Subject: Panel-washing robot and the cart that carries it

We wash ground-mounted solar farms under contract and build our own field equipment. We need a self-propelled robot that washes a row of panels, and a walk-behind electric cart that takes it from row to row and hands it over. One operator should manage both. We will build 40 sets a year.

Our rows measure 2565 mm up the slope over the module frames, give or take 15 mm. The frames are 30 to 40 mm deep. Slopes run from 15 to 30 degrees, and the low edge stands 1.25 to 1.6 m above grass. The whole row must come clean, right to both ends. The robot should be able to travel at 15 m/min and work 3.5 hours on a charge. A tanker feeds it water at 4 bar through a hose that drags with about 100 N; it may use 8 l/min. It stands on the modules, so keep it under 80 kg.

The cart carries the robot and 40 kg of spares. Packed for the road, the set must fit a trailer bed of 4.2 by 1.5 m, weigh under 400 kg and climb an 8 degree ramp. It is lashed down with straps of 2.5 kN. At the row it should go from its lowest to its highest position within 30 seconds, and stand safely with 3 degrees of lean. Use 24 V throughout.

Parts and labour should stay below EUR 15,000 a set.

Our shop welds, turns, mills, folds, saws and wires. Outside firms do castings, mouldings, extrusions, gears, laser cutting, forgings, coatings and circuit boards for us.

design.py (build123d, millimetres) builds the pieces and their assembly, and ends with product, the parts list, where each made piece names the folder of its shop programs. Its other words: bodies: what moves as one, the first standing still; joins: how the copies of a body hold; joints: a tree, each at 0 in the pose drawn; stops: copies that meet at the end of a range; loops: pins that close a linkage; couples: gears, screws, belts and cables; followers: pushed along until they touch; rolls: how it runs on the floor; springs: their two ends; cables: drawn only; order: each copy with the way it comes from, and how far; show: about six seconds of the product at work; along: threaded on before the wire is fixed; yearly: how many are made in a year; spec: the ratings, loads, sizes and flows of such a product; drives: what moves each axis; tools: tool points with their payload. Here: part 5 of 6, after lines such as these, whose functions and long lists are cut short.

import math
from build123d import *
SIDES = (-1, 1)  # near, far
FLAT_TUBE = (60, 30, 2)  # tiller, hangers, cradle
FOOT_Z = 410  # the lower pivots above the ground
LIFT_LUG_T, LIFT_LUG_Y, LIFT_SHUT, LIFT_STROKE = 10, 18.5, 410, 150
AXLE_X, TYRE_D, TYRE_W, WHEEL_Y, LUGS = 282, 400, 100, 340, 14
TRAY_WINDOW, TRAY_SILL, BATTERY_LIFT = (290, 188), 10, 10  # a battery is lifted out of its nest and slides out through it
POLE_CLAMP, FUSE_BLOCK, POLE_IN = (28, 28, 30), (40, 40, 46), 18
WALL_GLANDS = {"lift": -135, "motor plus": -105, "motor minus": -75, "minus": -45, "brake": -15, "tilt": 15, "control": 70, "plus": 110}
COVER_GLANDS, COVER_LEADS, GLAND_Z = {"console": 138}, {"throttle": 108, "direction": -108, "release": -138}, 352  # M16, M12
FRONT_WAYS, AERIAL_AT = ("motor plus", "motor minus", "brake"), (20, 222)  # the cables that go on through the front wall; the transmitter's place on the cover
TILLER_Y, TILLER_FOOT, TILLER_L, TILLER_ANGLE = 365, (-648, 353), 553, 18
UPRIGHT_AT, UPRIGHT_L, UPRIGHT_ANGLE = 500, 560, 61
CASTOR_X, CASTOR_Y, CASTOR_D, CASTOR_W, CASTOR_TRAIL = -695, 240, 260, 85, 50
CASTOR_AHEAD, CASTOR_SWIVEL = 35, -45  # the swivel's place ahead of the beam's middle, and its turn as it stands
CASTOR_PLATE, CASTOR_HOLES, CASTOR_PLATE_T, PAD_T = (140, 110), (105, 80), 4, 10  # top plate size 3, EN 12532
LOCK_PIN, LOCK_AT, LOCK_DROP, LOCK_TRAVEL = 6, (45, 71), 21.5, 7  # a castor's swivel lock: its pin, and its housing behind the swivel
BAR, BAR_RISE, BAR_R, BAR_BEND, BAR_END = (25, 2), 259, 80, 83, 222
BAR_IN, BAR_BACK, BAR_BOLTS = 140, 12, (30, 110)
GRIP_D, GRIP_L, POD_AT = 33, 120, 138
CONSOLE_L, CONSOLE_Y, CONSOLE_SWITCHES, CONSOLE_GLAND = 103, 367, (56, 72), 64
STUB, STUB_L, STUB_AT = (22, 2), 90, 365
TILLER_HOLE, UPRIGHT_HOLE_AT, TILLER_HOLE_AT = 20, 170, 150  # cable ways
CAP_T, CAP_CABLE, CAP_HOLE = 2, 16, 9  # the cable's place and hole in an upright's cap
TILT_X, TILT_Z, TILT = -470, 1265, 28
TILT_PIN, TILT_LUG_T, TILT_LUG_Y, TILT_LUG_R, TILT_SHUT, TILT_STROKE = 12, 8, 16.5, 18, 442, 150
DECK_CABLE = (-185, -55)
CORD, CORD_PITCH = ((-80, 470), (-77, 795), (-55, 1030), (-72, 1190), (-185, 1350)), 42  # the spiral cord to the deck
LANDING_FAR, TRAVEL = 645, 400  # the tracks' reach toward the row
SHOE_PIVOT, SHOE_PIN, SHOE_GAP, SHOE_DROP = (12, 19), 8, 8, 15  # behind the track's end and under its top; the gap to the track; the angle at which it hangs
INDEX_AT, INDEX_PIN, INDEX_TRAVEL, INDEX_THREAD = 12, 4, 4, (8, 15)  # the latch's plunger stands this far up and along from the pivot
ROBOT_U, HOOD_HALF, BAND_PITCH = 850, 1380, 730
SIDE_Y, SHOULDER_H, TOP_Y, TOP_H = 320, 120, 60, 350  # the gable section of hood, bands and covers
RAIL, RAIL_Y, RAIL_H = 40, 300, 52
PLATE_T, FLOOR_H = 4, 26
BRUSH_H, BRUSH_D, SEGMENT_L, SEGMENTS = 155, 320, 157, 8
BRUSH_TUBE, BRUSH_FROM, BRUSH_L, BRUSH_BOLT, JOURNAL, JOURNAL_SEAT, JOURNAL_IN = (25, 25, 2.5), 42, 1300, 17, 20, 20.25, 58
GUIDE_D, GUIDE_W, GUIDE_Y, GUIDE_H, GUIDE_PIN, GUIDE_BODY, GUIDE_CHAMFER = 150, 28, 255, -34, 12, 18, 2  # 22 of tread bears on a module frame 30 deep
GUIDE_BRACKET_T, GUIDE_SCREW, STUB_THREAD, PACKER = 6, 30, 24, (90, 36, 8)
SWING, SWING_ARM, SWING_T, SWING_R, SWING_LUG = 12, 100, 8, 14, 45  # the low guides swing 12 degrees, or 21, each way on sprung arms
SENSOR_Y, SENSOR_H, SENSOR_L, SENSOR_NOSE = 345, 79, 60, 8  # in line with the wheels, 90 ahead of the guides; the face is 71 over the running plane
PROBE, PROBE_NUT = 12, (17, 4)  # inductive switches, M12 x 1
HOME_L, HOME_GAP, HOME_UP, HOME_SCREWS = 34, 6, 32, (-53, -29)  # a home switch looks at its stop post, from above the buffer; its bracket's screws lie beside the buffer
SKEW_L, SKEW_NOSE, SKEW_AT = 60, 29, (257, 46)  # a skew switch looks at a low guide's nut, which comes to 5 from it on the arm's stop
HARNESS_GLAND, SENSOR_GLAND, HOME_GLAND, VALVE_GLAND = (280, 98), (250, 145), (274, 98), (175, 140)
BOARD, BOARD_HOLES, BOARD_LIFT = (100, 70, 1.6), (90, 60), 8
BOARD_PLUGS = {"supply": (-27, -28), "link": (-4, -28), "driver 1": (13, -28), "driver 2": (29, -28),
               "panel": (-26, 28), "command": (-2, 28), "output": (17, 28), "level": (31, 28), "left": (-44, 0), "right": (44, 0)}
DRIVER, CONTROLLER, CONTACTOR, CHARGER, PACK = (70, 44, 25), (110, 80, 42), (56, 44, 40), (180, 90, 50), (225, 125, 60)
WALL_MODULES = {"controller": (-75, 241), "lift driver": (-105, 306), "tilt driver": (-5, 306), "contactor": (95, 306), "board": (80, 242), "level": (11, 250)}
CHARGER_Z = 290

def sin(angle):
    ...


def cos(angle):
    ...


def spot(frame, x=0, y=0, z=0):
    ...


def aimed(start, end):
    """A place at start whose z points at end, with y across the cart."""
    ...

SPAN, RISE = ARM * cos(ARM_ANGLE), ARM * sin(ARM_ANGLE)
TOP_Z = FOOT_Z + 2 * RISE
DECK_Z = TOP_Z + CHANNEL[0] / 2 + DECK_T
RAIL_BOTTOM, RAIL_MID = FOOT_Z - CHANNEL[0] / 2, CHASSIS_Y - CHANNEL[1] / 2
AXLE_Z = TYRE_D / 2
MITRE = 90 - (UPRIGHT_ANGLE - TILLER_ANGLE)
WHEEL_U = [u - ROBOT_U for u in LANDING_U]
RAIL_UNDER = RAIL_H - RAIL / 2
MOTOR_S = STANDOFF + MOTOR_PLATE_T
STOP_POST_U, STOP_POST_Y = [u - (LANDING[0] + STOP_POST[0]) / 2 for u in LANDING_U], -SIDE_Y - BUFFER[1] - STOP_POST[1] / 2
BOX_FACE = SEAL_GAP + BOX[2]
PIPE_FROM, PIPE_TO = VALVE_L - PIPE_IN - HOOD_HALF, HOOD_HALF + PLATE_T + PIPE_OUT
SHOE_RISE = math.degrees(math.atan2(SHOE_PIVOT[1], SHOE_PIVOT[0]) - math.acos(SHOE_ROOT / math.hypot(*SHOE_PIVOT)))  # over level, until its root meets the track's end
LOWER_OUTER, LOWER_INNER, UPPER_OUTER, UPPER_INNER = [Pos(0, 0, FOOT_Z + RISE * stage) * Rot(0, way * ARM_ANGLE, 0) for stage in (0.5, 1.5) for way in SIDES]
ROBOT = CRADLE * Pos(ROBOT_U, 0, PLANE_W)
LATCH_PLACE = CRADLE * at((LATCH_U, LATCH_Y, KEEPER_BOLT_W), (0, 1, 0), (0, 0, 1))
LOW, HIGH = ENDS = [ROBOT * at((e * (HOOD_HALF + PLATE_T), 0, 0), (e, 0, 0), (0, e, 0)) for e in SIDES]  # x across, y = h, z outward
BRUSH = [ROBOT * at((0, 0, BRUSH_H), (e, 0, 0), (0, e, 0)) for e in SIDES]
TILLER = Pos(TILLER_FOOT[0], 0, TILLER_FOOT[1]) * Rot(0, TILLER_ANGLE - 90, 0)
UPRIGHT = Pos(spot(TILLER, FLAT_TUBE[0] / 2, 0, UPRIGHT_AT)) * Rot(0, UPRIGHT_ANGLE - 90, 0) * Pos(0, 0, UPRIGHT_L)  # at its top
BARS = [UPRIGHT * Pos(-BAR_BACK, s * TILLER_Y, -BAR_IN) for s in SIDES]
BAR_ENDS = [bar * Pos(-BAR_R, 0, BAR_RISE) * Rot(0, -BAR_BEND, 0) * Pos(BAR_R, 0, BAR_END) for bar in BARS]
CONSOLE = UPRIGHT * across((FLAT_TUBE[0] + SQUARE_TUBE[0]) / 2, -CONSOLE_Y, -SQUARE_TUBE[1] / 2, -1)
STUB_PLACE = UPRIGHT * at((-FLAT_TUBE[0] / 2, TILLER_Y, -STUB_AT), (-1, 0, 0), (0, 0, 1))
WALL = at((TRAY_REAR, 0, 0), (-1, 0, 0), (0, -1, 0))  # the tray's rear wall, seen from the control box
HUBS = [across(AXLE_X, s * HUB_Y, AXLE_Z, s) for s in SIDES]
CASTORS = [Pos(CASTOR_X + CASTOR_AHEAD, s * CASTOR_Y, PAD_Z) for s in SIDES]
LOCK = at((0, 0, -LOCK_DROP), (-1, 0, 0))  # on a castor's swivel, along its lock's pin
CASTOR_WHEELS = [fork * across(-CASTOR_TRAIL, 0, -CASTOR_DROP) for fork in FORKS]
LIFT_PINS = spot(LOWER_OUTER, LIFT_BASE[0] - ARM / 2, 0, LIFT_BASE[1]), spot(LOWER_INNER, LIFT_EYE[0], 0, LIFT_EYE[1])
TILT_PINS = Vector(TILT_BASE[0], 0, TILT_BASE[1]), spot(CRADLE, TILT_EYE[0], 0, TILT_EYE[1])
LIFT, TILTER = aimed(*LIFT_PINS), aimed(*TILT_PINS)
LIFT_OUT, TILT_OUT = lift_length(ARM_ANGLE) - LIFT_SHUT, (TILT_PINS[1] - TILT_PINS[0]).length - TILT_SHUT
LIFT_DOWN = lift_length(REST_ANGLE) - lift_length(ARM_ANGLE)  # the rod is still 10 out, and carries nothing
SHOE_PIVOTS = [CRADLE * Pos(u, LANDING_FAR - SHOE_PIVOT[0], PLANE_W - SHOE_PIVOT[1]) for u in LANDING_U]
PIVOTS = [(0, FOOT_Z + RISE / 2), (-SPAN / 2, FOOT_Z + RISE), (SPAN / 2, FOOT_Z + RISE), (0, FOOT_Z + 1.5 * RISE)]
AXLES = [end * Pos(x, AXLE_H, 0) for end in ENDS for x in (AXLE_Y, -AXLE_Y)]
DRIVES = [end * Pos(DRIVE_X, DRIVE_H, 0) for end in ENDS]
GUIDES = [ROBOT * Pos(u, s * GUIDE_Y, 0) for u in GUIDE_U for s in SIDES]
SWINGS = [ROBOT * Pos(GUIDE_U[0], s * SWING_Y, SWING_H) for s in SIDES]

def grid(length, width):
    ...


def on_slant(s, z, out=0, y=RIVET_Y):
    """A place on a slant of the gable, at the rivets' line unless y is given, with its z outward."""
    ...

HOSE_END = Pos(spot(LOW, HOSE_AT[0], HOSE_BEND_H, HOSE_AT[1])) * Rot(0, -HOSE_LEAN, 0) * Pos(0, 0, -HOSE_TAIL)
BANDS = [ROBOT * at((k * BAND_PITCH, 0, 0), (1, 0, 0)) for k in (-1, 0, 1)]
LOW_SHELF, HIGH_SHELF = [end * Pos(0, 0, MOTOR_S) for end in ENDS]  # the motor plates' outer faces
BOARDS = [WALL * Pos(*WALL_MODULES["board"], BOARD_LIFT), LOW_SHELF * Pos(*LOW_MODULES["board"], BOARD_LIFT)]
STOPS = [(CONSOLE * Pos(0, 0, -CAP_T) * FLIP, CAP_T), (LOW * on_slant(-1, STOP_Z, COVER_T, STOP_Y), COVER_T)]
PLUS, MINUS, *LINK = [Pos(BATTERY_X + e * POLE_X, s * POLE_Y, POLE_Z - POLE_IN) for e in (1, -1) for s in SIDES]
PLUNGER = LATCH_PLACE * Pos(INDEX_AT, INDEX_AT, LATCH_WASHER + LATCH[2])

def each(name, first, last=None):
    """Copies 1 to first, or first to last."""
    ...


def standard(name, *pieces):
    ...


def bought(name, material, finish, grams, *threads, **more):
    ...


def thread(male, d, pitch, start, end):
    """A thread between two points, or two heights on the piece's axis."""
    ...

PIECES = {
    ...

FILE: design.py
    "Toggle switch": bought("sealed toggle switch, (on)-off-(on), 3 A, bush M6 x 0.75", "brass and plastic", "chrome", 5, thread(True, 6, 0.75, -2.5, 6)),
    **standard("ISO4035 M6x0.75", "Switch nut"),
    **{f"Bearing {ring} ring": bought("sealed ball bearing 6202-2RS, 15 x 35 x 11", "bearing steel", "steel", grams) for ring, grams in (("outer", 32), ("inner", 13))},
    # Every screw without a lock nut goes in with medium threadlocker, which no join lists
    **standard("ISO4762 M3x6", "Board screw"),
    **standard("ISO4762 M4x8", "Module screw"),
    **standard("ISO4762 M4x10 A2", "Valve screw"),
    **standard("ISO4762 M5x12", "Sleeve screw", "Stay screw"),
    **standard("ISO4762 M6x16", "Standoff screw", "Inner screw", "Travel motor screw", "Brush motor screw"),
    **standard("ISO4762 M6x35", "Brush bolt"),
    **standard("ISO4762 M6x40", "Stripe bolt"),
    **standard("ISO4762 M8x25", "Rail screw"),
    **standard("ISO4762 M8x30", "Swing bolt"),
    **standard("ISO4762 M8x45", "Bar bolt"),
    **standard("ISO4762 M8x60", "Keeper bolt"),  # snug only: it works in shear
    **standard("ISO4762 M8x70", "Latch bolt"),
    **standard("ISO4762 M10x20", "Joint screw"),
    **standard("ISO4762 M10x35", "Transaxle screw"),
    **standard("ISO7380 M4x6", "Cover screw"),
    **standard("ISO7380 M4x8", "Control cover screw", "Slant screw"),
    **standard("ISO7380 M5x8", "Clip screw"),
    **standard("ISO7380 M6x14", "Middle screw", "Band screw", "Sensor screw", "Home screw"),
    **standard("ISO7380 M6x25", "Guide screw"),
    **standard("ISO7380 M8x25", "Tie-down screw"),
    **standard("ISO7380 M8x20", "Bumper screw"),
    **standard("ISO7380 M8x16", "Handle screw"),
    **standard("ISO4017 M8x200", "Clamp bolt"),
    **standard("ISO4017 M10x16", "Prop screw", "Castor screw"),
    **standard("ISO4017 M10x20", "Hub screw"),
    **standard("ISO4017 M10x35", "Unit bolt"),
    **standard("ISO4017 M12x30", "Wheel bolt"),
    **standard("ISO4026 M6x5", "Grub screw"),
    **standard("ISO7040 M6", "Brush nut", "Stripe nut"),
    **standard("ISO7040 M8", "Clamp nut", "Bar nut", "Keeper nut", "Bumper nut", "Latch nut", "Tie-down nut", "Swing nut", "Eye nut"),
    **standard("ISO7040 M10", "Unit nut", "Transaxle nut"),
    **standard("ISO7040 M12", "Guide nut", "Wheel nut"),
    **standard("DIN137 M8", "Latch spring"),
}
PIECES["Guide stub"]["threads"] = [thread(True, GUIDE_PIN, 1.75, FLOOR_H + 3, FLOOR_H + STUB_THREAD)]

# Bodies and joints

WHEELS, AXLE_NAMES, SLEEVES = ("right", "left"), each("Long axle", 2) + each("Short axle", 2), each("Long sleeve", 2) + each("Short sleeve", 2)
END_NAMES = ("low", "high")
BODIES = {  # shafts and pins turn freely in both their eyes, but are counted with one body
    "chassis": each("Chassis rail", 2),
    **{f"{side} wheel": [f"{name}-{k}" for name in ("Half shaft", "Hub key", "Hub boss", "Hub flange", "Hub washer", "Hub screw", "Drive rim", "Drive tyre")] + each("Wheel bolt", 4 * k - 3, 4 * k) + each("Wheel nut", 4 * k - 3, 4 * k) for k, side in enumerate(WHEELS, 1)},
    **{f"{side} castor": [f"Castor fork-{k}"] for k, side in enumerate(WHEELS, 1)},
    **{f"{side} lock": [f"Castor lock-{k}"] for k, side in enumerate(WHEELS, 1)},
    **{f"{side} castor wheel": [f"Castor rim-{k}", f"Castor tyre-{k}"] for k, side in enumerate(WHEELS, 1)},
    "lower outer": ["Prop arm-1", "Arm-1", "Foot tube-1", "Outer tie-1", "Service prop-1", "Roller shaft-1", "Lift pin-1", *each("Bush", 6), *each("Base lug", 2), *each("Prop screw", 2), *each("Lift washer", 2), *each("Lift circlip", 2)],
    "lower inner": ["Centre tube-1", "Lift pin-2", *each("Arm", 2, 3), *each("Bush", 7, 12), *each("Inner tie", 2), *each("Rod lug", 2), *each("Middle shaft", 2), *each("Pivot washer", 4), *each("Pivot circlip", 4), *each("Lift washer", 3, 4), *each("Lift circlip", 3, 4)],
    "upper outer": ["Outer tie-2", *each("Arm", 4, 5), *each("Bush", 13, 18), *each("Prop catch", 2)],
    "upper inner": ["Roller shaft-2", *each("Arm", 6, 7), *each("Bush", 19, 24), *each("Inner tie", 3, 5), *each("Middle shaft", 3, 4), *each("Pivot washer", 5, 8), *each("Pivot circlip", 5, 8), *each("Arm spacer", 3, 4)],
    **{f"roller {k}": [f"Roller-{k}"] for k in range(1, 5)},
    "lift barrel": ["Lift barrel-1"],
    "lift rod": ["Lift rod-1"],
    "deck": ["Deck top-1", *each("Deck beam", 2), *each("Outrigger", 2), "Fixed shaft-2", "Tilt pin-1", "Tube grommet-5", *each("Deck track", 2), *each("Tilt bracket", 2), *each("Beam plug", 4), *each("Deck lug", 2), *each("Shaft washer", 3, 4), *each("Shaft circlip", 3, 4),
             *each("Pivot spacer", 3, 4), *each("Tilt circlip", 2), *each("Cradle pin", 2), *each("Cradle washer", 6), *each("Cradle circlip", 4)],
    "tilt barrel": ["Tilt motor-1", "Tilt barrel-1"],
    "tilt rod": ["Tilt rod-1"],
    "cradle": ["Thrust member-1", "Tilt pin-2", "Latch washer-1", "Latch spring-1", "Latch bolt-1", "Latch nut-1", *each("Tilt circlip", 3, 4), *each("Bush", 25, 26),
               *[copy for name in ("Cradle beam", "Cross member", "Cradle lug", "Cradle leg", "Cradle rest", "Rest plug", "Keeper", "Carrier tube", "Landing track", "Track plug", "Shoe pin", "Stop post", "Buffer") for copy in each(name, 2)],
               *[copy for name in ("Cradle plug", "Keeper bolt", "Keeper nut", "Keeper shim") for copy in each(name, 4)]],
    **{f"{end} shoe": [f"{end.title()} shoe-1"] for end in END_NAMES},
    "latch": ["Transport latch-1", "Plunger body-1"],
    "plunger": ["Plunger pin-1"],
    "robot": [*[copy for name, count in {
        "Robot rail": 2, "Slot nut": 32, "Middle plate": 1, "Middle screw": 4, "Low plate": 1, "High plate": 1, "Rail screw": 4, "Flange unit": 3, "Unit washer": 6, "Unit bolt": 6, "Unit nut": 6, "Brush gearmotor": 1,
        "Long sleeve": 2, "Short sleeve": 2, "Sleeve screw": 16, "Bearing outer ring": 8, "Standoff": 8, "Low motor plate": 1, "High motor plate": 1, "Standoff screw": 8, "Inner screw": 8,
        "Travel gearmotor": 2, "Travel motor screw": 8, "Motor washer": 12, "Brush motor screw": 4, "Cover seal": 2, "Main switch": 1, "Stripe brush": 2, "Stripe bolt": 2, "Stripe nut": 2,
        "Short stay": 2, "Long stay": 2, "Stay screw": 4, "Slant screw": 8, "Valve screw": 2, "Hose clip": 1, "Clip liner": 1, "Clip screw": 1,
        "Guide packer": 2, "Swing sleeve": 2, "Swing washer": 2, "Swing cap": 2, "Swing bolt": 2, "Swing nut": 2, "Guide spring": 2,
        "Short belt": 2, "Long belt": 2, "Guide bracket": 2, "Guide screw": 4, "Sensor bracket": 4, "Sensor screw": 8, "Edge sensor": 4, "Sensor nut": 4,
        "Home bracket": 2, "Home screw": 4, "Home switch": 2, "Skew switch": 2, "Probe nut": 8, "Power gland": 2, "Power nut": 2, "Towing eye": 1, "Eye nut": 1, "Hose tether": 1,
        "Radio receiver": 1, "Charging socket": 1, "Battery pack": 1, "Spray pipe": 1, "Pipe grommet": 2, "Nozzle": 4, "Water valve": 1, "Pipe cap": 1, "Hose coupling": 1, "Inner hood": 2, "Outer hood": 2, "Hood band": 3,
        "Hood rivet": 12, "Rivet mandrel": 12, "Water hose": 1, "Band screw": 12, "Low cover": 1, "High cover": 1, "Cover wall": 2, "Cover screw": 8, "Handle bracket": 4, "Handle tube": 2, "Handle screw": 4}.items() for copy in each(name, count)],
        "Contactor-2", "Control board-2", "Stop button-2", "Stop contacts-2", *each("Motor driver", 3, 5), *each("Module screw", 11, 20), *each("Board standoff", 5, 8), *each("Board screw", 5, 8), *each("Lead gland", 4, 10), *each("Lead nut", 4, 10), *each("Panel nut", 4, 6),
        *each("Guide stub", 3, 4), *each("Guide nut", 3, 4), *each("Guide circlip", 3, 4)],
    **{f"swing {k}": [f"{piece}-{k}" for piece in ("Swing arm", "Guide stub", "Guide nut", "Guide circlip")] for k in (1, 2)},
    "brush": ["Middle journal-1", "Tail journal-1", "Drive journal-1", "Coupling-1", "Brush motor shaft-1", *each("Flange unit ring", 3), *each("Grub screw", 5), *each("Brush tube", 2), *each("Brush bolt", 4), *each("Brush nut", 4),
              *each("Brush segment", 2 * SEGMENTS - 4), *each("Centre segment", 2), *each("Edge segment", 2), *each("Coupling key", 2)],
    **{f"axle {k}": [name, *[f"{piece}-{k}" for piece in ("Running wheel", "Running tread", "Axle spacer", "Axle pulley")], *[copy for piece in ("Bearing inner ring", "Axle key", "Axle circlip") for copy in each(piece, 2 * k - 1, 2 * k)]]
       for k, name in enumerate(AXLE_NAMES, 1)},
    **{f"{end} motor": [f"{piece}-{k}" for piece in ("Travel motor shaft", "Motor key", "Motor pulley", "Motor circlip")] for k, end in enumerate(END_NAMES, 1)},
    **{f"guide {k}": [f"Guide wheel-{k}", f"Guide tread-{k}"] for k in range(1, 5)},
}

X, Y, Z = Vector(1, 0, 0), Vector(0, 1, 0), Vector(0, 0, 1)
U, W = Vector(cos(TILT), 0, sin(TILT)), Vector(-sin(TILT), 0, cos(TILT))


def axis(frame):
    return spot(frame, 0, 0, 1) - spot(frame)


def hinge(body, on, point, about=Y):
    return {"name": body, "type": "hinge", "on": on, "moves": body, "at": list(point), "axis": list(about)}


def slide(name, on, moves, frame, way, start, end, **more):
    return {"name": name, "type": "slide", "on": on, "moves": moves, "at": list(spot(frame)), "axis": list(way), "range": [start, end], **more}


def pivot(k):
    return [PIVOTS[k][0], 0, PIVOTS[k][1]]


JOINTS = [
    *[hinge(f"{side} wheel", "chassis", spot(hub)) for side, hub in zip(WHEELS, HUBS)],
    *[hinge(f"{side} castor", "chassis", spot(place), Z) for side, place in zip(WHEELS, CASTORS)],
    *[slide(f"{side} lock", "chassis", f"{side} lock", place * LOCK, X, 0, LOCK_TRAVEL, after={f"{side} castor": -CASTOR_SWIVEL}, holds_by=[f"Castor lock-{k}", f"Castor plate-{k}"])
      for k, (side, place) in enumerate(zip(WHEELS, CASTORS), 1)],
    *[hinge(f"{side} castor wheel", f"{side} castor", spot(place), axis(place)) for side, place in zip(WHEELS, CASTOR_WHEELS)],
    hinge("lower inner", "chassis", (SPAN / 2, 0, FOOT_Z)),
    hinge("lower outer", "lower inner", pivot(0)),
    hinge("upper outer", "lower inner", pivot(1)),
    hinge("upper inner", "lower outer", pivot(2)),
    hinge("deck", "upper outer", (SPAN / 2, 0, TOP_Z)),
    *[hinge(f"roller {k}", on, (-SPAN / 2, s * RAIL_MID, z)) for k, (on, z, s) in enumerate([(on, z, s) for on, z in (("lower outer", FOOT_Z), ("upper inner", TOP_Z)) for s in SIDES], 1)],
    hinge("lift barrel", "lower outer", LIFT_PINS[0]),
    slide("lift", "lift barrel", "lift rod", LIFT, axis(LIFT), LIFT_DOWN, LIFT_STROKE - LIFT_OUT),
    hinge("cradle", "deck", (TILT_X, 0, TILT_Z)),
    hinge("tilt barrel", "deck", TILT_PINS[0]),
    slide("tilt", "tilt barrel", "tilt rod", TILTER, axis(TILTER), -TILT_OUT, TILT_STROKE - TILT_OUT),
    *[{**hinge(f"{end} shoe", "cradle", spot(place), U), "range": [0, SHOE_DROP + SHOE_RISE], "holds_by": "load"} for end, place in zip(END_NAMES, SHOE_PIVOTS)],
    {**hinge("latch", "cradle", spot(LATCH_PLACE)), "holds_by": ["Plunger pin-1", "Carrier tube-2"], "after": {"plunger": INDEX_TRAVEL}},
    slide("plunger", "latch", "plunger", PLUNGER, Y, 0, INDEX_TRAVEL),
    slide("travel", "cradle", "robot", ROBOT, Y, 0, TRAVEL, lifts_off=True, comes_out=True, after={"latch": 90}),  # the robot rolls on along the whole row; the range ends with the tracks
    hinge("brush", "robot", spot(BRUSH[1]), U),
    *[hinge(f"axle {k}", "robot", spot(place), U) for k, place in enumerate(AXLES, 1)],
    *[hinge(f"{end} motor", "robot", spot(place), U) for end, place in zip(END_NAMES, DRIVES)],
    *[{**hinge(f"swing {k}", "robot", spot(place), W * -s), "range": [-SWING, SWING]} for k, (place, s) in enumerate(zip(SWINGS, SIDES), 1)],
    *[hinge(f"guide {k}", on, spot(place), W) for k, (place, on) in enumerate(zip(GUIDES, ("swing 1", "swing 2", "robot", "robot")), 1)],
]


def joined(how, pieces, others):
    """Each of pieces with the copy of others at the same place in the list, or all with a single one."""
    return [[a, b, how] for a, b in zip(pieces, [others] * len(pieces) if isinstance(others, str) else others)]


def twice(copies):
    return [copy for copy in copies for _ in SIDES]


def segments(k):
    """The segments of brush half k, from the middle outward."""
    return [f"Centre segment-{k}", *each("Brush segment", (SEGMENTS - 2) * (k - 1) + 1, (SEGMENTS - 2) * k), f"Edge segment-{k}"]


ARMS = ["Prop arm-1", *each("Arm", 7)]
JOINS = [
    # MAG welds in steel, TIG welds in aluminium
    *[join for name in ("Corner post", "Axle hanger") for join in joined("weld", each(name, 2), each("Chassis rail", 2))],
    *joined("weld", each("Corner post", 2), "Rear bar-1"),
    *joined("weld", each("Hanger foot", 2), each("Axle hanger", 2)),
    *joined("weld", [*each("Chassis rail", 2), "Battery nest-1", "Rear wall-1", "Front wall-1"], "Battery tray-1"),
    *joined("weld", each("Chassis rail", 2), "Lashing beam-1"),
    *joined("weld", each("Cover side", 2), "Control cover-1"),
    *joined("weld", each("Hub flange", 2), each("Hub boss", 2)),
    *joined("weld", [*each("Castor pad", 2), *each("Tiller tube", 2), "Joint plate-1"], "Castor beam-1"),
    *joined("weld", each("Tube cap", 4) + each("Tiller upright", 2), each("Tiller tube", 2) * 3),
    *joined("weld", ["Console end-1", "Tiller upright-1"], "Console-1"),
    *joined("weld", [*each("Upright cap", 2), "Lever stub-1"], [*each("Tiller upright", 2), "Tiller upright-2"]),
    *[join for ties, first in ((["Foot tube-1", "Outer tie-1"], 0), (["Centre tube-1", *each("Inner tie", 2)], 2), (["Outer tie-2"], 4), (each("Inner tie", 3, 5), 6)) for tie in ties for join in joined("weld", ARMS[first:first + 2], tie)],
    *joined("weld", each("Base lug", 2), "Foot tube-1"),
    *joined("weld", each("Rod lug", 2), "Centre tube-1"),
    *joined("weld", each("Prop catch", 2), each("Arm", 4, 5)),
    *joined("weld", [*each("Deck track", 2), *each("Tilt bracket", 2), *each("Deck lug", 2), *each("Deck beam", 2), *each("Outrigger", 2)], "Deck top-1"),
    *joined("weld", each("Outrigger", 2), each("Deck track", 2)),
    *joined("weld", each("Deck lug", 2), "Deck beam-1"),
    *[join for member in ("Thrust member-1", *each("Cross member", 2)) for join in joined("weld", each("Cradle beam", 2), member)],
    *[join for name in ("Cradle leg", "Cradle rest", "Keeper") for join in joined("weld", each(name, 2), each("Cradle beam", 2))],
    *joined("weld", each("Cradle lug", 2), "Thrust member-1"),
    *[join for track in each("Landing track", 2) for join in joined("weld", each("Carrier tube", 2), track)],
    *joined("weld", each("Stop post", 2), each("Landing track", 2)),
    ["Pipe cap-1", "Spray pipe-1", "weld"],
    *joined("weld", each("Cover wall", 2), ["Low cover-1", "High cover-1"]),
    *joined("press", each("Bush", 26), [arm for arm in ARMS for _ in range(3)] + each("Cradle leg", 2)),
    *joined("crimp", each("Rivet mandrel", 12), each("Hood rivet", 12)),
    *joined("glue", each("Cover seal", 2), ["Low plate-1", "High plate-1"]),
    *joined("press", each("Bearing outer ring", 8), twice(SLEEVES)),
    *joined("press", each("Bearing inner ring", 8), twice(AXLE_NAMES)),  # a j6 transition fit between shoulder and circlip
    *[join for plugs, tubes in (("Post plug", "Corner post"), ("Rest plug", "Cradle rest"), ("Grip", "Handlebar")) for join in joined("press", each(plugs, 2), each(tubes, 2))],
    *joined("press", each("Cradle plug", 4), each("Cradle beam", 2) * 2),
    *joined("press", each("Track plug", 2), each("Landing track", 2)),
    *joined("press", each("Shoe pin", 2), each("Landing track", 2)),  # flush with both walls, where the guide wheels run
    *joined("press", each("Beam plug", 4), each("Deck beam", 2) * 2),
    ["Console plug-1", "Console-1", "press"],
    *joined("press", each("Pipe grommet", 2), "Spray pipe-1"),
    ["Water valve-1", "Spray pipe-1", "crimp"],  # a compression ring, drawn shut by a nut that can be undone
    *joined("snap", each("Nozzle", 4), "Spray pipe-1"),
    *joined("press", ["Water valve-1", "Hose coupling-1"], "Water hose-1"),  # push-in fittings with collet and O-ring
    *joined("linked", ["Towing eye-1", "Hose coupling-1"], "Hose tether-1"),
    *joined("clamp", ["Throttle-1", "Direction switch-1", "Release lever-1", "Main fuse-1"], [*each("Handlebar", 2), "Lever stub-1", "Battery-1"]),
    *joined("clamp", each("Pole clamp", 3), ["Battery-2", *each("Battery", 2)]),
    *[join for k in (1, 2) for join in joined("clamp", segments(k), f"Brush tube-{k}")],
]

# Order of assembly


def put(copies, way=Z, travel=300):
    return {"put": [copies] if isinstance(copies, str) else list(copies), "from": list(way), "travel": travel}


def led(copies, *moves):
    return {"put": [copies] if isinstance(copies, str) else list(copies), "path": [list(move) for move in moves]}


def sides(name, first=1, count=1, travel=150, way=1):
    """count copies from the near side, then as many from the far side; way -1 brings them from the middle."""
    return [put(each(name, first + k * count, first + (k + 1) * count - 1), Y * (s * way), travel) for k, s in enumerate(SIDES)]


def group(name, first, *steps):
    return {"group": name, "steps": [{"put": [first] if isinstance(first, str) else first}, *steps]}


def bushes(first, outer_end=None):
    """A frame's six bushes: from outside, or on an outer frame from inside but for its free end."""
    return [put(f"Bush-{first + 3 * k + i}", Y * (s if outer_end in (None, i) else -s), 30) for k, s in enumerate(SIDES) for i in range(3)]


def modules(frame, copies, first_screw):
    return [put(copies, axis(frame), 100), put(each("Module screw", first_screw, first_screw + 2 * len(copies) - 1), axis(frame), 80)]


def board_steps(k, way):
    return [put(each("Board standoff", 4 * k - 3, 4 * k), way, 80), put(f"Control board-{k}", way, 80), put(each("Board screw", 4 * k - 3, 4 * k), way, 80)]


def shaft_steps(k):
    return [put(f"Middle shaft-{k}", Y, 450), *sides("Pivot washer", 2 * k - 1, travel=30), *sides("Pivot circlip", 2 * k - 1, travel=30)]


def unit_steps(k, way):
    return [put([f"Flange unit-{k}", f"Flange unit ring-{k}"], way, 80), *[put(each(name, 2 * k - 1, 2 * k), -way, 80) for name in ("Unit washer", "Unit bolt")], put(each("Unit nut", 2 * k - 1, 2 * k), way, 60)]


def axle_steps(k, out):
    rings = lambda i: [f"Bearing outer ring-{i}", f"Bearing inner ring-{i}"]
    side = spot(AXLES[k - 1], 1) - spot(AXLES[k - 1])
    return [group(f"wheel set {k}", SLEEVES[k - 1], put(rings(2 * k), out, 40), put(AXLE_NAMES[k - 1], -out, 260), put(rings(2 * k - 1), -out, 90), put(f"Axle key-{2 * k - 1}", side, 30),
                  put([f"Running wheel-{k}", f"Running tread-{k}"], -out, 80), put(f"Axle circlip-{2 * k - 1}", -out, 20)),
            put(f"@wheel set {k}", -out, 100), put(each("Sleeve screw", 4 * k - 3, 4 * k), out, 80), put(f"Axle spacer-{k}", out, 80), put(f"Axle key-{2 * k}", side, 15),
            put(f"Axle pulley-{k}", out, 80), put(f"Axle circlip-{2 * k}", out, 20)]


def stub_steps(k):
    return [put(f"Guide stub-{k}", -W, 60), put(f"Guide nut-{k}", W, 22)]


def guide_steps(k):
    return [put([f"Guide wheel-{k}", f"Guide tread-{k}"], -W, 60), put(f"Guide circlip-{k}", -W, 20)]


def swing_steps(k):
    return [group(f"low guide {k}", f"Guide bracket-{k}", *[put(f"Swing {part}-{k}", W, 50) for part in ("sleeve", "washer", "arm", "cap", "bolt")], put(f"Swing nut-{k}", -W, 20), *stub_steps(k)),
            put(f"Guide packer-{k}", -W, 60), put(f"@low guide {k}", -W, 100), put(each("Guide screw", 2 * k - 1, 2 * k), -W, 60), put(f"Guide spring-{k}", -W, 40), *guide_steps(k)]


def probe_steps(k, name, out):
    """Switch k with its rear nut from behind, then its front nut."""
    return [group(f"probe {k}", name, put(f"Probe nut-{2 * k - 1}", out, 50)), put(f"@probe {k}", -out, 60), put(f"Probe nut-{2 * k}", out, 50)]


def end_steps(k, out, plate, stay_name, first, *more):
    return [group(f"end {k}", plate, *first, put([f"Power gland-{k}", *each("Lead gland", 3 * k + 1, 3 * k + 3)], -out, 60), put([f"Power nut-{k}", *each("Lead nut", 3 * k + 1, 3 * k + 3)], out, 60),
                  *unit_steps(2 * k - 1, -out), *axle_steps(2 * k - 1, out), *axle_steps(2 * k, out),
                  put(each("Standoff", 4 * k - 3, 4 * k), out, 80), put(each("Inner screw", 4 * k - 3, 4 * k), -out, 80), put(each(stay_name, 2), out, 80), put(each("Stay screw", 2 * k - 1, 2 * k), -out, 80),
                  put(f"Cover seal-{k}", W, 40), *more),
            put(f"@end {k}", out, 300), put(each("Rail screw", 2 * k - 1, 2 * k), out, 200), put(f"Grub screw-{2 * k - 1}", -W, 20)]

def drive_steps(k, out, plate, *more):
    side = spot(DRIVES[k - 1], 1) - spot(DRIVES[k - 1])
    return [group(f"drive {k}", plate, put([f"Travel gearmotor-{k}", f"Travel motor shaft-{k}"], out, 120), put(each("Motor washer", 4 * k - 3, 4 * k), out, 100), put(each("Travel motor screw", 4 * k - 3, 4 * k), out, 100),
                  put(f"Motor key-{k}", side, 30), put(f"Motor pulley-{k}", -out, 80), put(f"Motor circlip-{k}", -out, 20), *more),
            put(f"@drive {k}", out, 220), put(each("Standoff screw", 4 * k - 3, 4 * k), out, 150),
            {"put": [f"Short belt-{k}"], "in_place": "wound"}, {"put": [f"Long belt-{k}"], "in_place": "wound"}]  # endless belts, looped over the pulleys as the plate is offered up


def brush_steps(k, out, journal_name):
    return [group(f"brush half {k}", f"Brush tube-{k}", put(journal_name, out, 100), put(f"Brush bolt-{2 * k}", W, 60), put(f"Brush nut-{2 * k}", -W, 30),
                  *[put(copy, -out, BRUSH_L) for copy in reversed(segments(k))]),
            led(f"@brush half {k}", out * 70, W * 400), put(f"Brush bolt-{2 * k - 1}", W, 220), put(f"Brush nut-{2 * k - 1}", -W, 60)]


def cover_steps(k, out, wrap, *more):
    return [group(f"cover {k}", wrap, put(f"Cover wall-{k}", out, 40), put([*each("Handle bracket", 2 * k - 1, 2 * k), f"Handle tube-{k}"], out, 60), put(each("Handle screw", 2 * k - 1, 2 * k), -out, 200), *more),
            put(f"@cover {k}", out, 250)]


TILLER_UP, UPRIGHT_FRONT = spot(TILLER, 1) - spot(TILLER), spot(UPRIGHT, 1) - spot(UPRIGHT)
INNER_ALONG = spot(LOWER_INNER) - spot(LOWER_INNER, 1)
ORDER = [
    {"put": ["Battery tray-1"]}, put("Battery nest-1"), put(["Rear wall-1", "Front wall-1"]), put(each("Chassis rail", 2)), put(each("Corner post", 2), -X), put("Rear bar-1", -X),
    put(each("Axle hanger", 2), -Z), put(each("Hanger foot", 2), -Z), put("Lashing beam-1", -Z), put(each("Post plug", 2)),
    put(each("Box gland", 8), X, 30), put(each("Box nut", 8), -X, 30), put("Inclination switch-1", -X, 40), put("Box nut-10", X, 30), put(each("Wall grommet", 3), X, 30),
    *modules(WALL, ["Traction controller-1", "Motor driver-1", "Motor driver-2", "Contactor-1"], 1), *board_steps(1, -X), led("Charger-1", X * 20, Z * 250), put(each("Module screw", 9, 10), X, 80),
    group("control box lid", "Control cover-1", put(each("Cover side", 2), X, 100), put(["Horn-1", "Radio transmitter-1", "Box gland-9", *each("Lead gland", 3)], -X, 40), put([*each("Panel nut", 2), "Box nut-9", *each("Lead nut", 3)], X, 100)),
    put("Box gasket-1", -X, 100), put("@control box lid", -X, 100), put(each("Control cover screw", 4), -X, 100),
    *[led(f"Battery-{k}", Z * BATTERY_LIFT, Y * (300 * s)) for k, s in enumerate(SIDES, 1)], put("Battery clamp-1"), put(each("Clamp bolt", 2)), put(each("Clamp nut", 2), -Z, 50), put(["Main fuse-1", *each("Pole clamp", 3)]),
    put(["Transaxle-1", *each("Half shaft", 2)], -Z), put(each("Transaxle screw", 4), -Z, 100), *[led(each("Transaxle nut", 2 * k - 1, 2 * k), Z * 20, Y * (60 * s)) for k, s in enumerate(SIDES, 1)], put(each("Hub key", 2), X, 50),
    *[step for k, s in enumerate(SIDES, 1) for step in (
        group(f"hub {k}", f"Hub boss-{k}", put(f"Hub flange-{k}", Y * s, 50)), put(f"@hub {k}", Y * s, 100), put(f"Hub washer-{k}", Y * s, 50), put(f"Hub screw-{k}", Y * s, 50),
        put([f"Drive rim-{k}", f"Drive tyre-{k}"], Y * s, 150), put(each("Wheel bolt", 4 * k - 3, 4 * k), Y * s, 80),
        *[led(f"Wheel nut-{4 * k - 3 + i}", -Y * (55 * s), spot(HUBS[k - 1] * Rot(0, 0, 90 * i), TYRE_D / 2) - spot(HUBS[k - 1])) for i in range(4)])],
    group("tiller", "Castor beam-1", put(each("Castor pad", 2), -Z), put("Joint plate-1", X), *sides("Tiller tube"), put(each("Tube cap", 2), -axis(TILLER), 50), put(each("Tube cap", 3, 4), axis(TILLER), 50),
          put(each("Tiller upright", 2), TILLER_UP), put(each("Upright cap", 2), axis(UPRIGHT), 50), put("Console-1", UPRIGHT_FRONT), put("Console end-1", Y, 50), put("Lever stub-1", axis(STUB_PLACE)),
          put(each("Cap grommet", 2), axis(UPRIGHT), 30), put(each("Tube grommet", 2), TILLER_UP, 30), put(each("Tube grommet", 3, 4), UPRIGHT_FRONT, 30), put("Gland-1", -axis(UPRIGHT), 50), led("Panel nut-3", axis(UPRIGHT) * 8, -Y * 80),
          put("Stop button-1", Y, 50), put("Stop contacts-1", -Y, 150), led(each("Toggle switch", 2), axis(UPRIGHT) * -22, -Y * 80), put(each("Switch nut", 2), axis(UPRIGHT), 40),
          put("Console plug-1", -Y, 50), put("Release lever-1", axis(STUB_PLACE), 100),
          put(each("Handlebar", 2), axis(UPRIGHT)), *sides("Bar bolt", count=2, travel=60), *sides("Bar nut", count=2, travel=20, way=-1),
          put(["Throttle-1", "Direction switch-1"], axis(BAR_ENDS[0]), 200), put(each("Grip", 2), axis(BAR_ENDS[0]), 150),
          *[put([f"Castor {part}-{k}" for part in ("plate", "lock", "fork", "rim", "tyre")], -Z) for k in (1, 2)],
          *[led(f"Castor screw-{4 * k + i}", -Z * 20, Vector(*hole) * 2) for k in (0, 1) for i, hole in enumerate(grid(*CASTOR_HOLES), 1)]),
    put("@tiller", -X), put(each("Joint screw", 4), -X, 150),
    group("lower outer frame", "Foot tube-1", *sides("Base lug", travel=200), put("Prop arm-1", -Y), put("Outer tie-1", X), put("Arm-1", Y), *bushes(1, 0),
          put("Service prop-1", -Y), put(each("Prop screw", 2), -Y, 50), put("Roller shaft-1", Y, 500), *sides("Roller", travel=60)),
    led("@lower outer frame", X * 1050), put(each("Tie-down arm", 2), Z, 100), put(each("Tie-down screw", 4), Z, 60), *[led(each("Tie-down nut", 2 * k - 1, 2 * k), -Z * 15, -Y * (30 * s)) for k, s in enumerate(SIDES, 1)],
    group("lower inner frame", "Centre tube-1", *sides("Rod lug", travel=200), put("Arm-2", -Y), put(each("Inner tie", 2), Y), put("Arm-3", Y), *bushes(7)),
    put("@lower inner frame", INNER_ALONG, 1100), *shaft_steps(1),
    put(each("Pivot spacer", 2), X, 100), put(each("Arm spacer", 2), X, 100), put("Fixed shaft-1", Y, 700), *sides("Shaft washer", travel=20), *sides("Shaft circlip", travel=20),
    put("Bumper-1", X, 100), *sides("Bumper screw", count=2, travel=30), *sides("Bumper nut", count=2, travel=30, way=-1),
    put(["Lift barrel-1", "Lift rod-1"], spot(LIFT) - spot(LIFT, 1), 80),
    *[step for k in (1, 2) for step in (put(f"Lift pin-{k}", -Y, 80), *sides("Lift washer", 2 * k - 1, travel=20), *sides("Lift circlip", 2 * k - 1, travel=20))],
    group("upper inner frame", "Arm-6", put(each("Inner tie", 3, 5), Y), put("Arm-7", Y), *bushes(19)),
    put("@upper inner frame", Z, 400), *shaft_steps(3),
    group("upper outer frame", "Arm-4", put("Outer tie-2", Y), put("Arm-5", Y), put(each("Prop catch", 2), -Z), *bushes(13, 2)),
    put("@upper outer frame", Z, 700), *shaft_steps(2), *shaft_steps(4),
    put("Roller shaft-2", Y, 500), *sides("Arm spacer", 3, travel=80), *sides("Roller", 3, travel=60),
    group("deck frame", "Deck top-1", put(each("Deck track", 2), -Z), put(each("Outrigger", 2), -Z), *sides("Tilt bracket"), put(each("Deck beam", 2)), put(each("Deck lug", 2)), *sides("Beam plug", count=2, travel=40), put("Tube grommet-5", Z, 30)),
    led("@deck frame", X * 200, Z * 300), led(each("Pivot spacer", 3, 4), X * 55, -Z * 100), put("Fixed shaft-2", Y, 600),
    *[led(f"Shaft {ring}-{k}", Y * (15 * s), -Z * 100) for ring in ("washer", "circlip") for k, s in zip((3, 4), SIDES)],
    group("cradle frame", "Thrust member-1", put(each("Cradle lug", 2), U), put("Cradle beam-1", -Y), put(each("Cross member", 2), Y), put("Cradle beam-2", Y), put(each("Cradle leg", 2), -W), put(each("Cradle rest", 2), -W), *sides("Keeper"),
          *sides("Bush", 25, travel=30, way=-1), put(each("Cradle plug", 2), -U, 40), put(each("Cradle plug", 3, 4), U, 40), put(each("Rest plug", 2), -W, 40)),
    put("@cradle frame", W, 400), put(each("Cradle washer", 5, 6), -Z, 80), *sides("Cradle pin", travel=60), *sides("Cradle washer", travel=20), *sides("Cradle washer", 3, travel=20), *sides("Cradle circlip", travel=20), *sides("Cradle circlip", 3, travel=20),
    put(["Tilt motor-1", "Tilt barrel-1", "Tilt rod-1"], W, 500),
    *[step for k in (1, 2) for step in (put(f"Tilt pin-{k}", Y, 80), *sides("Tilt circlip", 2 * k - 1, travel=20))],
    group("carrier", "Landing track-1", put(each("Carrier tube", 2), U), put("Landing track-2", U), put(each("Stop post", 2), -U, 100), put(["Low shoe-1", "High shoe-1"], Y, 80), put(each("Shoe pin", 2), U, 60), put(each("Track plug", 2), -Y, 40),
          put(each("Buffer", 2), Y, 40), *[put(f"{name}-1", Y, 80) for name in ("Latch washer", "Transport latch", "Latch spring", "Latch bolt")], put("Latch nut-1", -Y, 30), put(["Plunger body-1", "Plunger pin-1"], Y, 50)),
    put("@carrier", W), put(each("Keeper shim", 4), W, 40), *sides("Keeper bolt", count=2, travel=80), *sides("Keeper nut", count=2, travel=30, way=-1),
    group("washing robot", each("Robot rail", 2), put(each("Slot nut", 32), U, 2 * HOOD_HALF),
          group("middle bearing", "Middle plate-1", *unit_steps(2, U), put("Pipe grommet-1", U, 30), put("Middle journal-1", U, 200), put("Grub screw-2", W, 20),
                put("Stripe brush-1", -U, 60), put("Stripe brush-2", U, 60), put(each("Stripe bolt", 2), -U, 60), put(each("Stripe nut", 2), U, 30)),
          put("@middle bearing", W), *sides("Middle screw", count=2, travel=40, way=-1),
          *brush_steps(1, -U, "Tail journal-1"), *brush_steps(2, U, "Drive journal-1"),
          *[step for k, s in enumerate(SIDES * 2, 1) for step in (put(f"Sensor bracket-{k}", Y * s, 60), put(each("Sensor screw", 2 * k - 1, 2 * k), Y * s, 60))], put(each("Edge sensor", 4), W, 60), put(each("Sensor nut", 4), -W, 40),
          *[step for k in (1, 2) for step in (group(f"home {k}", f"Home bracket-{k}", *probe_steps(k, f"Home switch-{k}", -Y)), put(f"@home {k}", -Y, 60))], put(each("Home screw", 4), -Y, 60),
          *end_steps(1, -U, "Low plate-1", "Short stay", [put("Towing eye-1", -W, 40), put("Eye nut-1", W, 40)], put(["Water valve-1", "Lead gland-10"], U, 80), put([*each("Valve screw", 2), "Lead nut-10"], -U, 60),
                     put(["Hose clip-1", "Clip liner-1"], -W, 40), put("Clip screw-1", -W, 40), *probe_steps(3, "Skew switch-1", U), *probe_steps(4, "Skew switch-2", U)),
          *end_steps(2, U, "High plate-1", "Long stay", [], put("Pipe grommet-2", U, 30), *stub_steps(3), *stub_steps(4), *guide_steps(3), *guide_steps(4)),
          *swing_steps(1), *swing_steps(2),
          put("Coupling key-1", Y, 15), put("Coupling-1", U, 100), put("Grub screw-4", W, 20),
          group("spray bar", "Spray pipe-1", put("Pipe cap-1", U, 30)), put("@spray bar", U, PIPE_TO - PIPE_FROM), put(each("Nozzle", 4), -W, 200),
          *drive_steps(1, -U, "Low motor plate-1", *modules(LOW, ["Battery pack-1", "Contactor-2", "Motor driver-3"], 11), *board_steps(2, -U)),
          *drive_steps(2, U, "High motor plate-1", put(["Brush gearmotor-1", "Brush motor shaft-1"], U, 120), put(each("Motor washer", 9, 12), U, 100), put(each("Brush motor screw", 4), U, 100), put("Coupling key-2", Y, 15), *modules(HIGH, each("Motor driver", 4, 5), 17)),
          put("Grub screw-5", W, 20),
          put(["Radio receiver-1", "Charging socket-1", "Main switch-1"], -W, 60), led(each("Panel nut", 4, 6), W * 12, -U * 60),
          {"put": ["Water hose-1"], "in_place": "threaded"}, put("Hose coupling-1", -axis(HOSE_END), 100), {"put": ["Hose tether-1"], "in_place": "tied"},
          group("hood", each("Hood band", 3), put([*each("Inner hood", 2), *each("Outer hood", 2)], -W, 400), *[put([f"Hood rivet-{k}", f"Rivet mandrel-{k}"], axis(BANDS[1] * on_slant(SIDES[k > 6], 0)), 30) for k in range(1, 13)]),
          put("@hood", W, 400), *sides("Band screw", count=6, travel=40),
          *cover_steps(1, -U, "Low cover-1", put("Stop button-2", axis(STOPS[1][0]), 60), put("Stop contacts-2", -axis(STOPS[1][0]), 60)), *cover_steps(2, U, "High cover-1"),
          *sides("Cover screw", count=4, travel=40), *[put(each("Slant screw", 4 * k - 3, 4 * k), axis(HIGH * on_slant(s, 0)), 40) for k, s in enumerate(SIDES, 1)]),
    put("@washing robot", W, 500),
]

# Cables


def cable(d, colour, *stretches, bend=3.5):
    """A cable through the corners of its stretches, each (body, corner, ...); corners are rounded to bend diameters."""
    corners = [(body, Vector(point)) for body, *points in stretches for point in points]
    ways = [(b - a).normalized() for (_, a), (_, b) in zip(corners, corners[1:])]
    points = [[*corners[0], ways[0]]]
    for (body, corner), a, b in zip(corners[1:], ways, ways[1:]):
        half, r = a.get_angle(b) / 2, bend * d
        reach, inward = r * sin(half) / cos(half), (b - a).normalized()
        points += [[body, corner - a * reach, a], [body, corner + inward * (r / cos(half) - r), (a + b).normalized()], [body, corner + b * reach, b]]
    points.append([*corners[-1], ways[-1]])
    return {"d": d, "finish": f"{colour} rubber", "through": [[body, list(point), list(way)] for body, point, way in points]}


def on(frame, *points):
    return [spot(frame, *point) for point in points]


def to_plug(k, name, high=30, aside=0):
    """The last two corners of a cable that comes down onto a plug of board k."""
    x, y = BOARD_PLUGS[name]
    return on(BOARDS[k], (x + aside, y, high), (x + aside, y, BOARD[2] + 7))


def in_gland(name, *depths):
    """Points on the axis of a gland in the control box's wall or cover, by their distance from the wall."""
    return on(WALL, *[({**WALL_GLANDS, **COVER_GLANDS, **COVER_LEADS}[name], GLAND_Z, z) for z in depths])


def cart_cable(d, colour, *points, **more):
    return cable(d, colour, ("chassis", *points), **more)


def robot_cable(d, colour, *points, **more):
    return cable(d, colour, ("robot", *points), **more)


def down_the_tiller(s, aside, gland_name):
    """From inside an upright, down its tube and over the castor beam to a gland in the control cover."""
    y, top = s * TILLER_Y + aside, FLAT_TUBE[0] / 2
    bend = spot(UPRIGHT, 0, y, -UPRIGHT_L - top / cos(MITRE))
    return [bend, *on(TILLER, (0, y, TILLER_HOLE_AT), (2 * top, y, TILLER_HOLE_AT)), (CASTOR_X, s * 270 + aside, 415), (-600, s * 262 + aside, 400), (-550, s * 235 + aside, GLAND_Z),
            *in_gland(gland_name, 130)]


def from_the_bar(k):
    """From the switch on handlebar k, along it, through the upright's cap."""
    y, out = SIDES[k] * TILLER_Y, BAR[0] / 2 + 4
    return [*on(BAR_ENDS[k], (out, 0, -POD_AT - 16), (out, 0, -BAR_END - 42)), spot(BARS[k], out, 0, BAR_RISE + 42), *on(UPRIGHT, (out - BAR_BACK, y, 80), (CAP_CABLE, y, 30), (CAP_CABLE, y, -40), (0, y + 8, -UPRIGHT_HOLE_AT), (0, y + 3.5 * (not k), -UPRIGHT_L + 100))]


def spiral_cord():
    """It is tied to the two inner frames, and stretches between them."""
    y, r, quarter = DECK_CABLE[1], 13, CORD_PITCH / 4
    start = cart_cable(6, "black", spot(WALL, WALL_GLANDS["tilt"], 328, 21), *in_gland("tilt", 20, -90), (-150, y, GLAND_Z), (CORD[0][0], y, GLAND_Z), (CORD[0][0], y, CORD[0][1] - 50), bend=3)
    end = cable(6, "black", ("deck", (*DECK_CABLE, DECK_Z - 15), (*DECK_CABLE, DECK_Z + 15)))["through"] + cable(6, "black", ("tilt barrel", *on(TILTER, (14, -64, 215), (14, -64, 170))))["through"]
    turns = []
    for (x0, z0), (x1, z1) in zip(CORD, CORD[1:]):
        line = aimed(Vector(x0, y, z0), Vector(x1, y, z1))
        for k in range(4 * int(math.hypot(x1 - x0, z1 - z0) / CORD_PITCH)):
            turn = line * Rot(0, 0, 90 * k)
            point = spot(turn, r, 0, k * quarter)
            body = "lower inner" if point.Z < FOOT_Z + RISE else "upper inner" if point.Z < TOP_Z - RISE / 4 else "deck"
            turns.append([body, list(point), list((spot(turn, 0, r * math.pi / 2, quarter) - spot(turn)).normalized())])
    return {**start, "through": start["through"] + turns + end}


def sensor_cable(k, s):
    """From an edge sensor's top, under the rail, through its gland and round the motor plate."""
    end, x, u, under = ENDS[k], s * SIDES[k], WHEEL_U[k], RAIL_UNDER - 7
    top, beside = SENSOR_H + SENSOR_L - SENSOR_NOSE, u + 30
    outside = [(u, s * SENSOR_Y, top), (u, s * SENSOR_Y, top + 16), (beside, s * (SENSOR_Y - 7), top + 16), (beside, s * (SIDE_Y + 10), under), (beside, s * SENSOR_GLAND[0], under), (beside, s * SENSOR_GLAND[0], SENSOR_GLAND[1])]
    inside = [(172, 178, 25), (130, 258, 25), (130, 258, 94)] if x > 0 else [(-215, 170, 25), (-196, 210, 25), (-196, 210, 94)]
    last = on(HIGH_SHELF, (x * 20, 288, 42), (x * 20, 288, DRIVER[2])) if k else to_plug(1, "right" if x > 0 else "left")
    return robot_cable(4, "black", *on(ROBOT, *outside), *on(end, (x * SENSOR_GLAND[0], SENSOR_GLAND[1], 25), *inside), *last)


def home_cable(k):
    """From a home switch's side, behind the edge sensor's bracket, under the rail and through its gland."""
    (y, h), beside, back, high, under = HOME_GLAND, WHEEL_U[k] + 38, SIDE_Y - 7, RAIL_H + HOME_UP, RAIL_UNDER - 7
    outside = [(STOP_POST_U[k] - ROBOT_U + PROBE / 2, -back, high), (beside, -back, high), (beside, -SIDE_Y - 18, high - 14), (beside, -SIDE_Y - 12, under), (beside, -y, under), (beside, -y, h)]
    inside = on(HIGH, (-y, h, 36), (-212, 172, 36), (-212, 172, 100), (-132, 196, 100), (-132, 196, MOTOR_S + DRIVER[2])) if k else [*on(LOW, (y, h, 33), (205, 180, 33), (205, 180, 111)), *to_plug(1, "level", 47)]
    return robot_cable(4, "black", *on(ROBOT, *outside), *inside)


def skew_cable(s, *corners):
    """From a skew switch's rear end to a spare input of the low motor's driver, which lies under the last corner."""
    x, h = -s * SKEW_AT[0], SKEW_AT[1]
    return robot_cable(4, "black", *on(LOW, (x, h, SKEW_L - SKEW_NOSE - PLATE_T), (x, h, corners[0][2]), *corners, (*corners[-1][:2], MOTOR_S + DRIVER[2])))


def motor_cable(name, colour, y):
    """From the traction controller, over the batteries and the charger, to the transaxle's motor."""
    x = WALL_GLANDS[name]
    return cart_cable(8, colour, spot(WALL, x, 281, 37), *in_gland(name, 37), (y + 130, -x, GLAND_Z), (y + 130, y, BRAKE_Z), (BRAKE_X - 55, y, BRAKE_Z))


BRAKE_WAY, BRAKE_X, BRAKE_Z = -WALL_GLANDS["brake"], AXLE_X - 117, AXLE_Z + 35
HOSE_DROP = spot(HOSE_END, 0, 0, -75)

# Black and grey cables without a red twin hold all the cores of their unit
# Cart, 24 V: two 12 V 60 Ah batteries in series, every pole covered; the fuse block on the plus pole feeds three circuits.
#   80 A, 16 mm2: contactor (100 A) -> traction controller, lift and tilt drivers. 15 A: the charger (8 A).
#   3 A: control board 1 (1 A; it makes its own 5 V), through the key switch; its return is the contactor's stud, which is linked to minus.
#   Transaxle motor (33 A, 60 A peak): traction controller, by two cables of 16 mm2; its brake (1 A) by a lead of its own. The demand comes from plug "link" by RS-485.
#   Throttle (to an analogue input, pulled to zero) and key switch: plug "command". Direction switch and dead man's lever: plug "right".
#   The dead man's 24 V go through no chip to the traction controller's enable input: let go, the drive is cut and the brake falls in.
#   Lift actuator (24 A), its valve, end switches and position sensor: driver 1, commanded from plug "driver 1". Tilt actuator (8 A), its end switches and position sensor: driver 2, by the spiral cord, commanded from plug "driver 2".
#   Both drivers report their positions on the RS-485. The lift's lower end switch (plug "left") is set where the arms lie on their heels.
#   Off that switch the cart only creeps, at 1 km/h and 40 N m a wheel: 0.11 g, where it tips at 0.17 g. A dead stop from that speed could raise its centre of mass by 4; tipping takes 18.
#   Over 3 degrees of lean the inclination switch (plug "level") sounds the horn (plug "output") and bars raising. Lift and tilt switches and stop button 1: plug "panel".
#   The transmitter (plug "link") sends a permit only while the low track, worked out from both positions, is 1.1 m high or more, and the cart stands level, braked and with no switch worked.
# Robot, 24 V: 25 Ah pack, 50 A time-lag fuse -> contactor (100 A) -> driver 3, and by the harness (2 x 6 mm2 and two signal pairs, 15 across) drivers 4 and 5. The socket charges the pack; the main switch enables it.
#   Low travel motor (10 A, 15 A peak) and Hall sensors: driver 3; high travel motor: driver 5; brush motor (21 A, 33 A peak): driver 4. That is 42 A rated and 64 A at all peaks, for seconds; washing takes about 6 A, for 4 hours.
#   Control board 2 (1 A): the pack's 3 A output; a link in plug "command" stands for the key. Low edge sensors, low home switch (plug "level"), radio receiver and water valve (0.2 A): board.
#   Spare inputs: the skew switches on driver 3, the high home switch on driver 4, the high edge sensors on driver 5. All three drivers hang on the RS-485, and report counts, current, faults and inputs.
#   The board keeps both ends' counts within 10 of each other, and stops both if either stalls. Against slip, a skew switch closes at 18 of a low guide's 21 of swing, 90 of lag: the end that leads then waits.
#   Without the cart's permit the robot neither leaves the buffers nor comes within 1 m of them.
#   The edge sensors see tracks, shoes and row alike, 38 to 109 away. Where the leading pair loses the row, the robot counts 75 more, and stops with its guides 15 and its bristles 230 from the end.
#   Within 1 m of the buffers it creeps and counts no run-on, so that it stops on the tracks if no row is there. Coming home, each end runs until its own home switch closes, 2 before the buffer, and coasts onto it; the latch can then be shut.
# The board's plugs: JST XH for supply (4 pins), panel (8), command (6), output (2), left and level (3, one pin-out); JST PH for link (6, with the radio's 24 V), right (4) and both drivers (3, one pin-out).
# Each stop button lies in series with its contactor's coil and so cuts all drives. The board senses it, and keeps the coil off until key or main switch has been off and on again.
# Glands: M25 (9 to 17) for the harness, M16 (4.5 to 10) for cables of 5 to 8, M12 (3.5 to 7) for leads of 4 and 4.5.
CABLES = [
    cart_cable(8, "red", spot(LINK[0], 0, POLE_CLAMP[1] / 2, 14), spot(LINK[1], 0, -POLE_CLAMP[1] / 2, 14)),  # series link
    cart_cable(8, "red", *on(PLUS, (-FUSE_BLOCK[0] / 2, -11, 25), (-100, -11, 25)), (-200, -WALL_GLANDS["plus"], 337), *in_gland("plus", -60, 18), spot(WALL, WALL_GLANDS["plus"], 328, 36)),
    cart_cable(8, "black", *on(MINUS, (-POLE_CLAMP[0] / 2, 4, 24), (-120, 4, 24)), *in_gland("minus", -70, 32), spot(WALL, WALL_GLANDS["minus"], 281, 32)),
    cart_cable(5, "red", *on(PLUS, (-FUSE_BLOCK[0] / 2, 0, 25), (-115, 0, 25)), *in_gland("control", -70, 50), *to_plug(0, "supply", 42, -4)),  # control supply
    cart_cable(8, "red", *on(WALL, (67, 314, 33), (-30, 314, 33), (-30, 281, 33))),  # contactor to traction controller
    cart_cable(6, "red", *on(WALL, (67, 300, 16), (30, 300, 16))),  # contactor to tilt driver
    cart_cable(5, "red", *on(WALL, (90, 322, 40), (90, 322, 63), (-90, 318, 63), (-90, 318, 25))),  # contactor to lift driver
    cart_cable(5, "black", *on(WALL, (-80, 284, 14), (-80, 281, 14))),  # its return
    cart_cable(5, "black", *on(WALL, (-36, 284, 14), (-36, 281, 14))),  # the tilt driver's return
    cart_cable(5, "black", *on(WALL, (30, 290, 16), (67, 290, 16))),  # on from there to the contactor's stud
    cart_cable(4, "grey", *on(WALL, (70, 284, 34), (70, 245, 34)), *to_plug(0, "supply", 26, 2)),  # coil and the board's return
    cart_cable(4, "grey", *on(WALL, (-90, 296, 25), (-90, 296, 52)), *to_plug(0, "driver 1", 48)),  # the lift driver's command
    cart_cable(4, "grey", *on(WALL, (10, 300, 25), (10, 300, 44)), *to_plug(0, "driver 2", 32)),  # the tilt driver's command
    cart_cable(4, "grey", *on(WALL, (-20, 204, 36), (56, 204, 36)), *to_plug(0, "link", 28)),  # RS-485 and enable
    *[cart_cable(3, "grey", *on(WALL, (x, 284, 14), (x, 281, 14))) for x in (-120, -26)],  # on to the lift and tilt drivers
    cart_cable(4, "grey", *on(WALL, (*AERIAL_AT, BOX_FACE - 14), (*AERIAL_AT, 41), (62, 228, 41)), *to_plug(0, "link", 33, 6)),  # transmitter
    motor_cable("motor plus", "red", -55),
    motor_cable("motor minus", "black", -70),
    cart_cable(5, "black", *on(WALL, (-24, 232, CONTROLLER[2]), (-24, 232, 58)), *in_gland("brake", 58), (55, BRAKE_WAY, GLAND_Z), (55, -150, 330), (80, -182, 262), (BRAKE_X - 42, -182, 262), bend=3),  # brake
    *[cart_cable(3, colour, (20, BRAKE_WAY + 5 * s, CHARGER_Z + CHARGER[1] / 2), (20, BRAKE_WAY + 5 * s, GLAND_Z - 2), (x, BRAKE_WAY + 5 * s, GLAND_Z - 2), end)
      for s, colour, x, end in ((-1, "red", -45, spot(PLUS, 8, FUSE_BLOCK[1] / 2, 38)), (1, "black", -45, spot(MINUS, 0, -8, POLE_CLAMP[2])))],  # charger
    cable(8, "black", ("chassis", spot(WALL, WALL_GLANDS["lift"], 328, 24), *in_gland("lift", 18, -160), (-130, 138, 440)),
          ("lift barrel", *on(LIFT, (70, 140, 250), (0, 140, 190), (0, 111, 190))), bend=3),  # lift
    spiral_cord(),
    cart_cable(6, "black", *on(CONSOLE, (0, 2, 43), (0, 2, CONSOLE_GLAND + 0.5), (0, -30, CONSOLE_GLAND), (0, -85, CONSOLE_GLAND)), *on(UPRIGHT, (62, -TILLER_Y - 2.5, -UPRIGHT_HOLE_AT), (0, -TILLER_Y - 2.5, -UPRIGHT_HOLE_AT)),
               *down_the_tiller(-1, -2.5, "console"), *in_gland("console", 46), *to_plug(0, "panel", 38)),  # console
    cart_cable(4.5, "black", *from_the_bar(0), *down_the_tiller(-1, 3.5, "throttle"), *in_gland("throttle", 52), *to_plug(0, "command", 46)),  # throttle and key
    cart_cable(4.5, "black", *from_the_bar(1), *down_the_tiller(1, 0, "direction"), *in_gland("direction", 50), spot(WALL, -10, 308, 52), *to_plug(0, "right", 52)),  # direction switch and dead man's lever
    cart_cable(3, "grey", *on(WALL, (0, GLAND_Z, 56), (0, GLAND_Z, 42)), *to_plug(0, "output", 34)),  # horn
    cart_cable(3, "grey", *on(WALL, (-120, 300, 25), (-120, 300, 47)), *to_plug(0, "left", 38)),  # the lift's lower end switch
    cart_cable(3, "grey", *on(WALL, (*WALL_MODULES["level"], 20), (*WALL_MODULES["level"], 31), (96, 255, 28)), *to_plug(0, "level", 20)),  # inclination switch
    *[cart_cable(2, "grey", *on(CONSOLE, (0, 13, z), (x, 4, z), (x, 4, 43))) for x, z in zip((-8, 8), CONSOLE_SWITCHES)],  # lift and tilt switches
    cart_cable(5, "black", *on(STUB_PLACE, (-31, 0, STUB_L + 13), (-125, 0, STUB_L)), *on(TILLER, (10, TILLER_Y - 22, 530), (10, TILLER_Y - 20, 220)), (CASTOR_X - 30, 315, 412), (-600, 290, 392), (-500, 232, 362),
               (45, 232, 362), (45, -168, BRAKE_Z), (BRAKE_X - 50, -168, BRAKE_Z), bend=12),  # Bowden cable to the brake
    cart_cable(4, "black", *on(STUB_PLACE, (-31, 0, STUB_L - 7), (-122, 0, STUB_L - 9)), *on(TILLER, (16, TILLER_Y - 22, 530), (16, TILLER_Y - 20, 220)), (CASTOR_X - 30, 305, 416), (-600, 276, 398), (-545, 250, GLAND_Z - 8),
               *in_gland("release", 130, 54), *on(WALL, (-122, 250, 57), (-122, 250, CONTROLLER[2]))),  # the release lever's switch
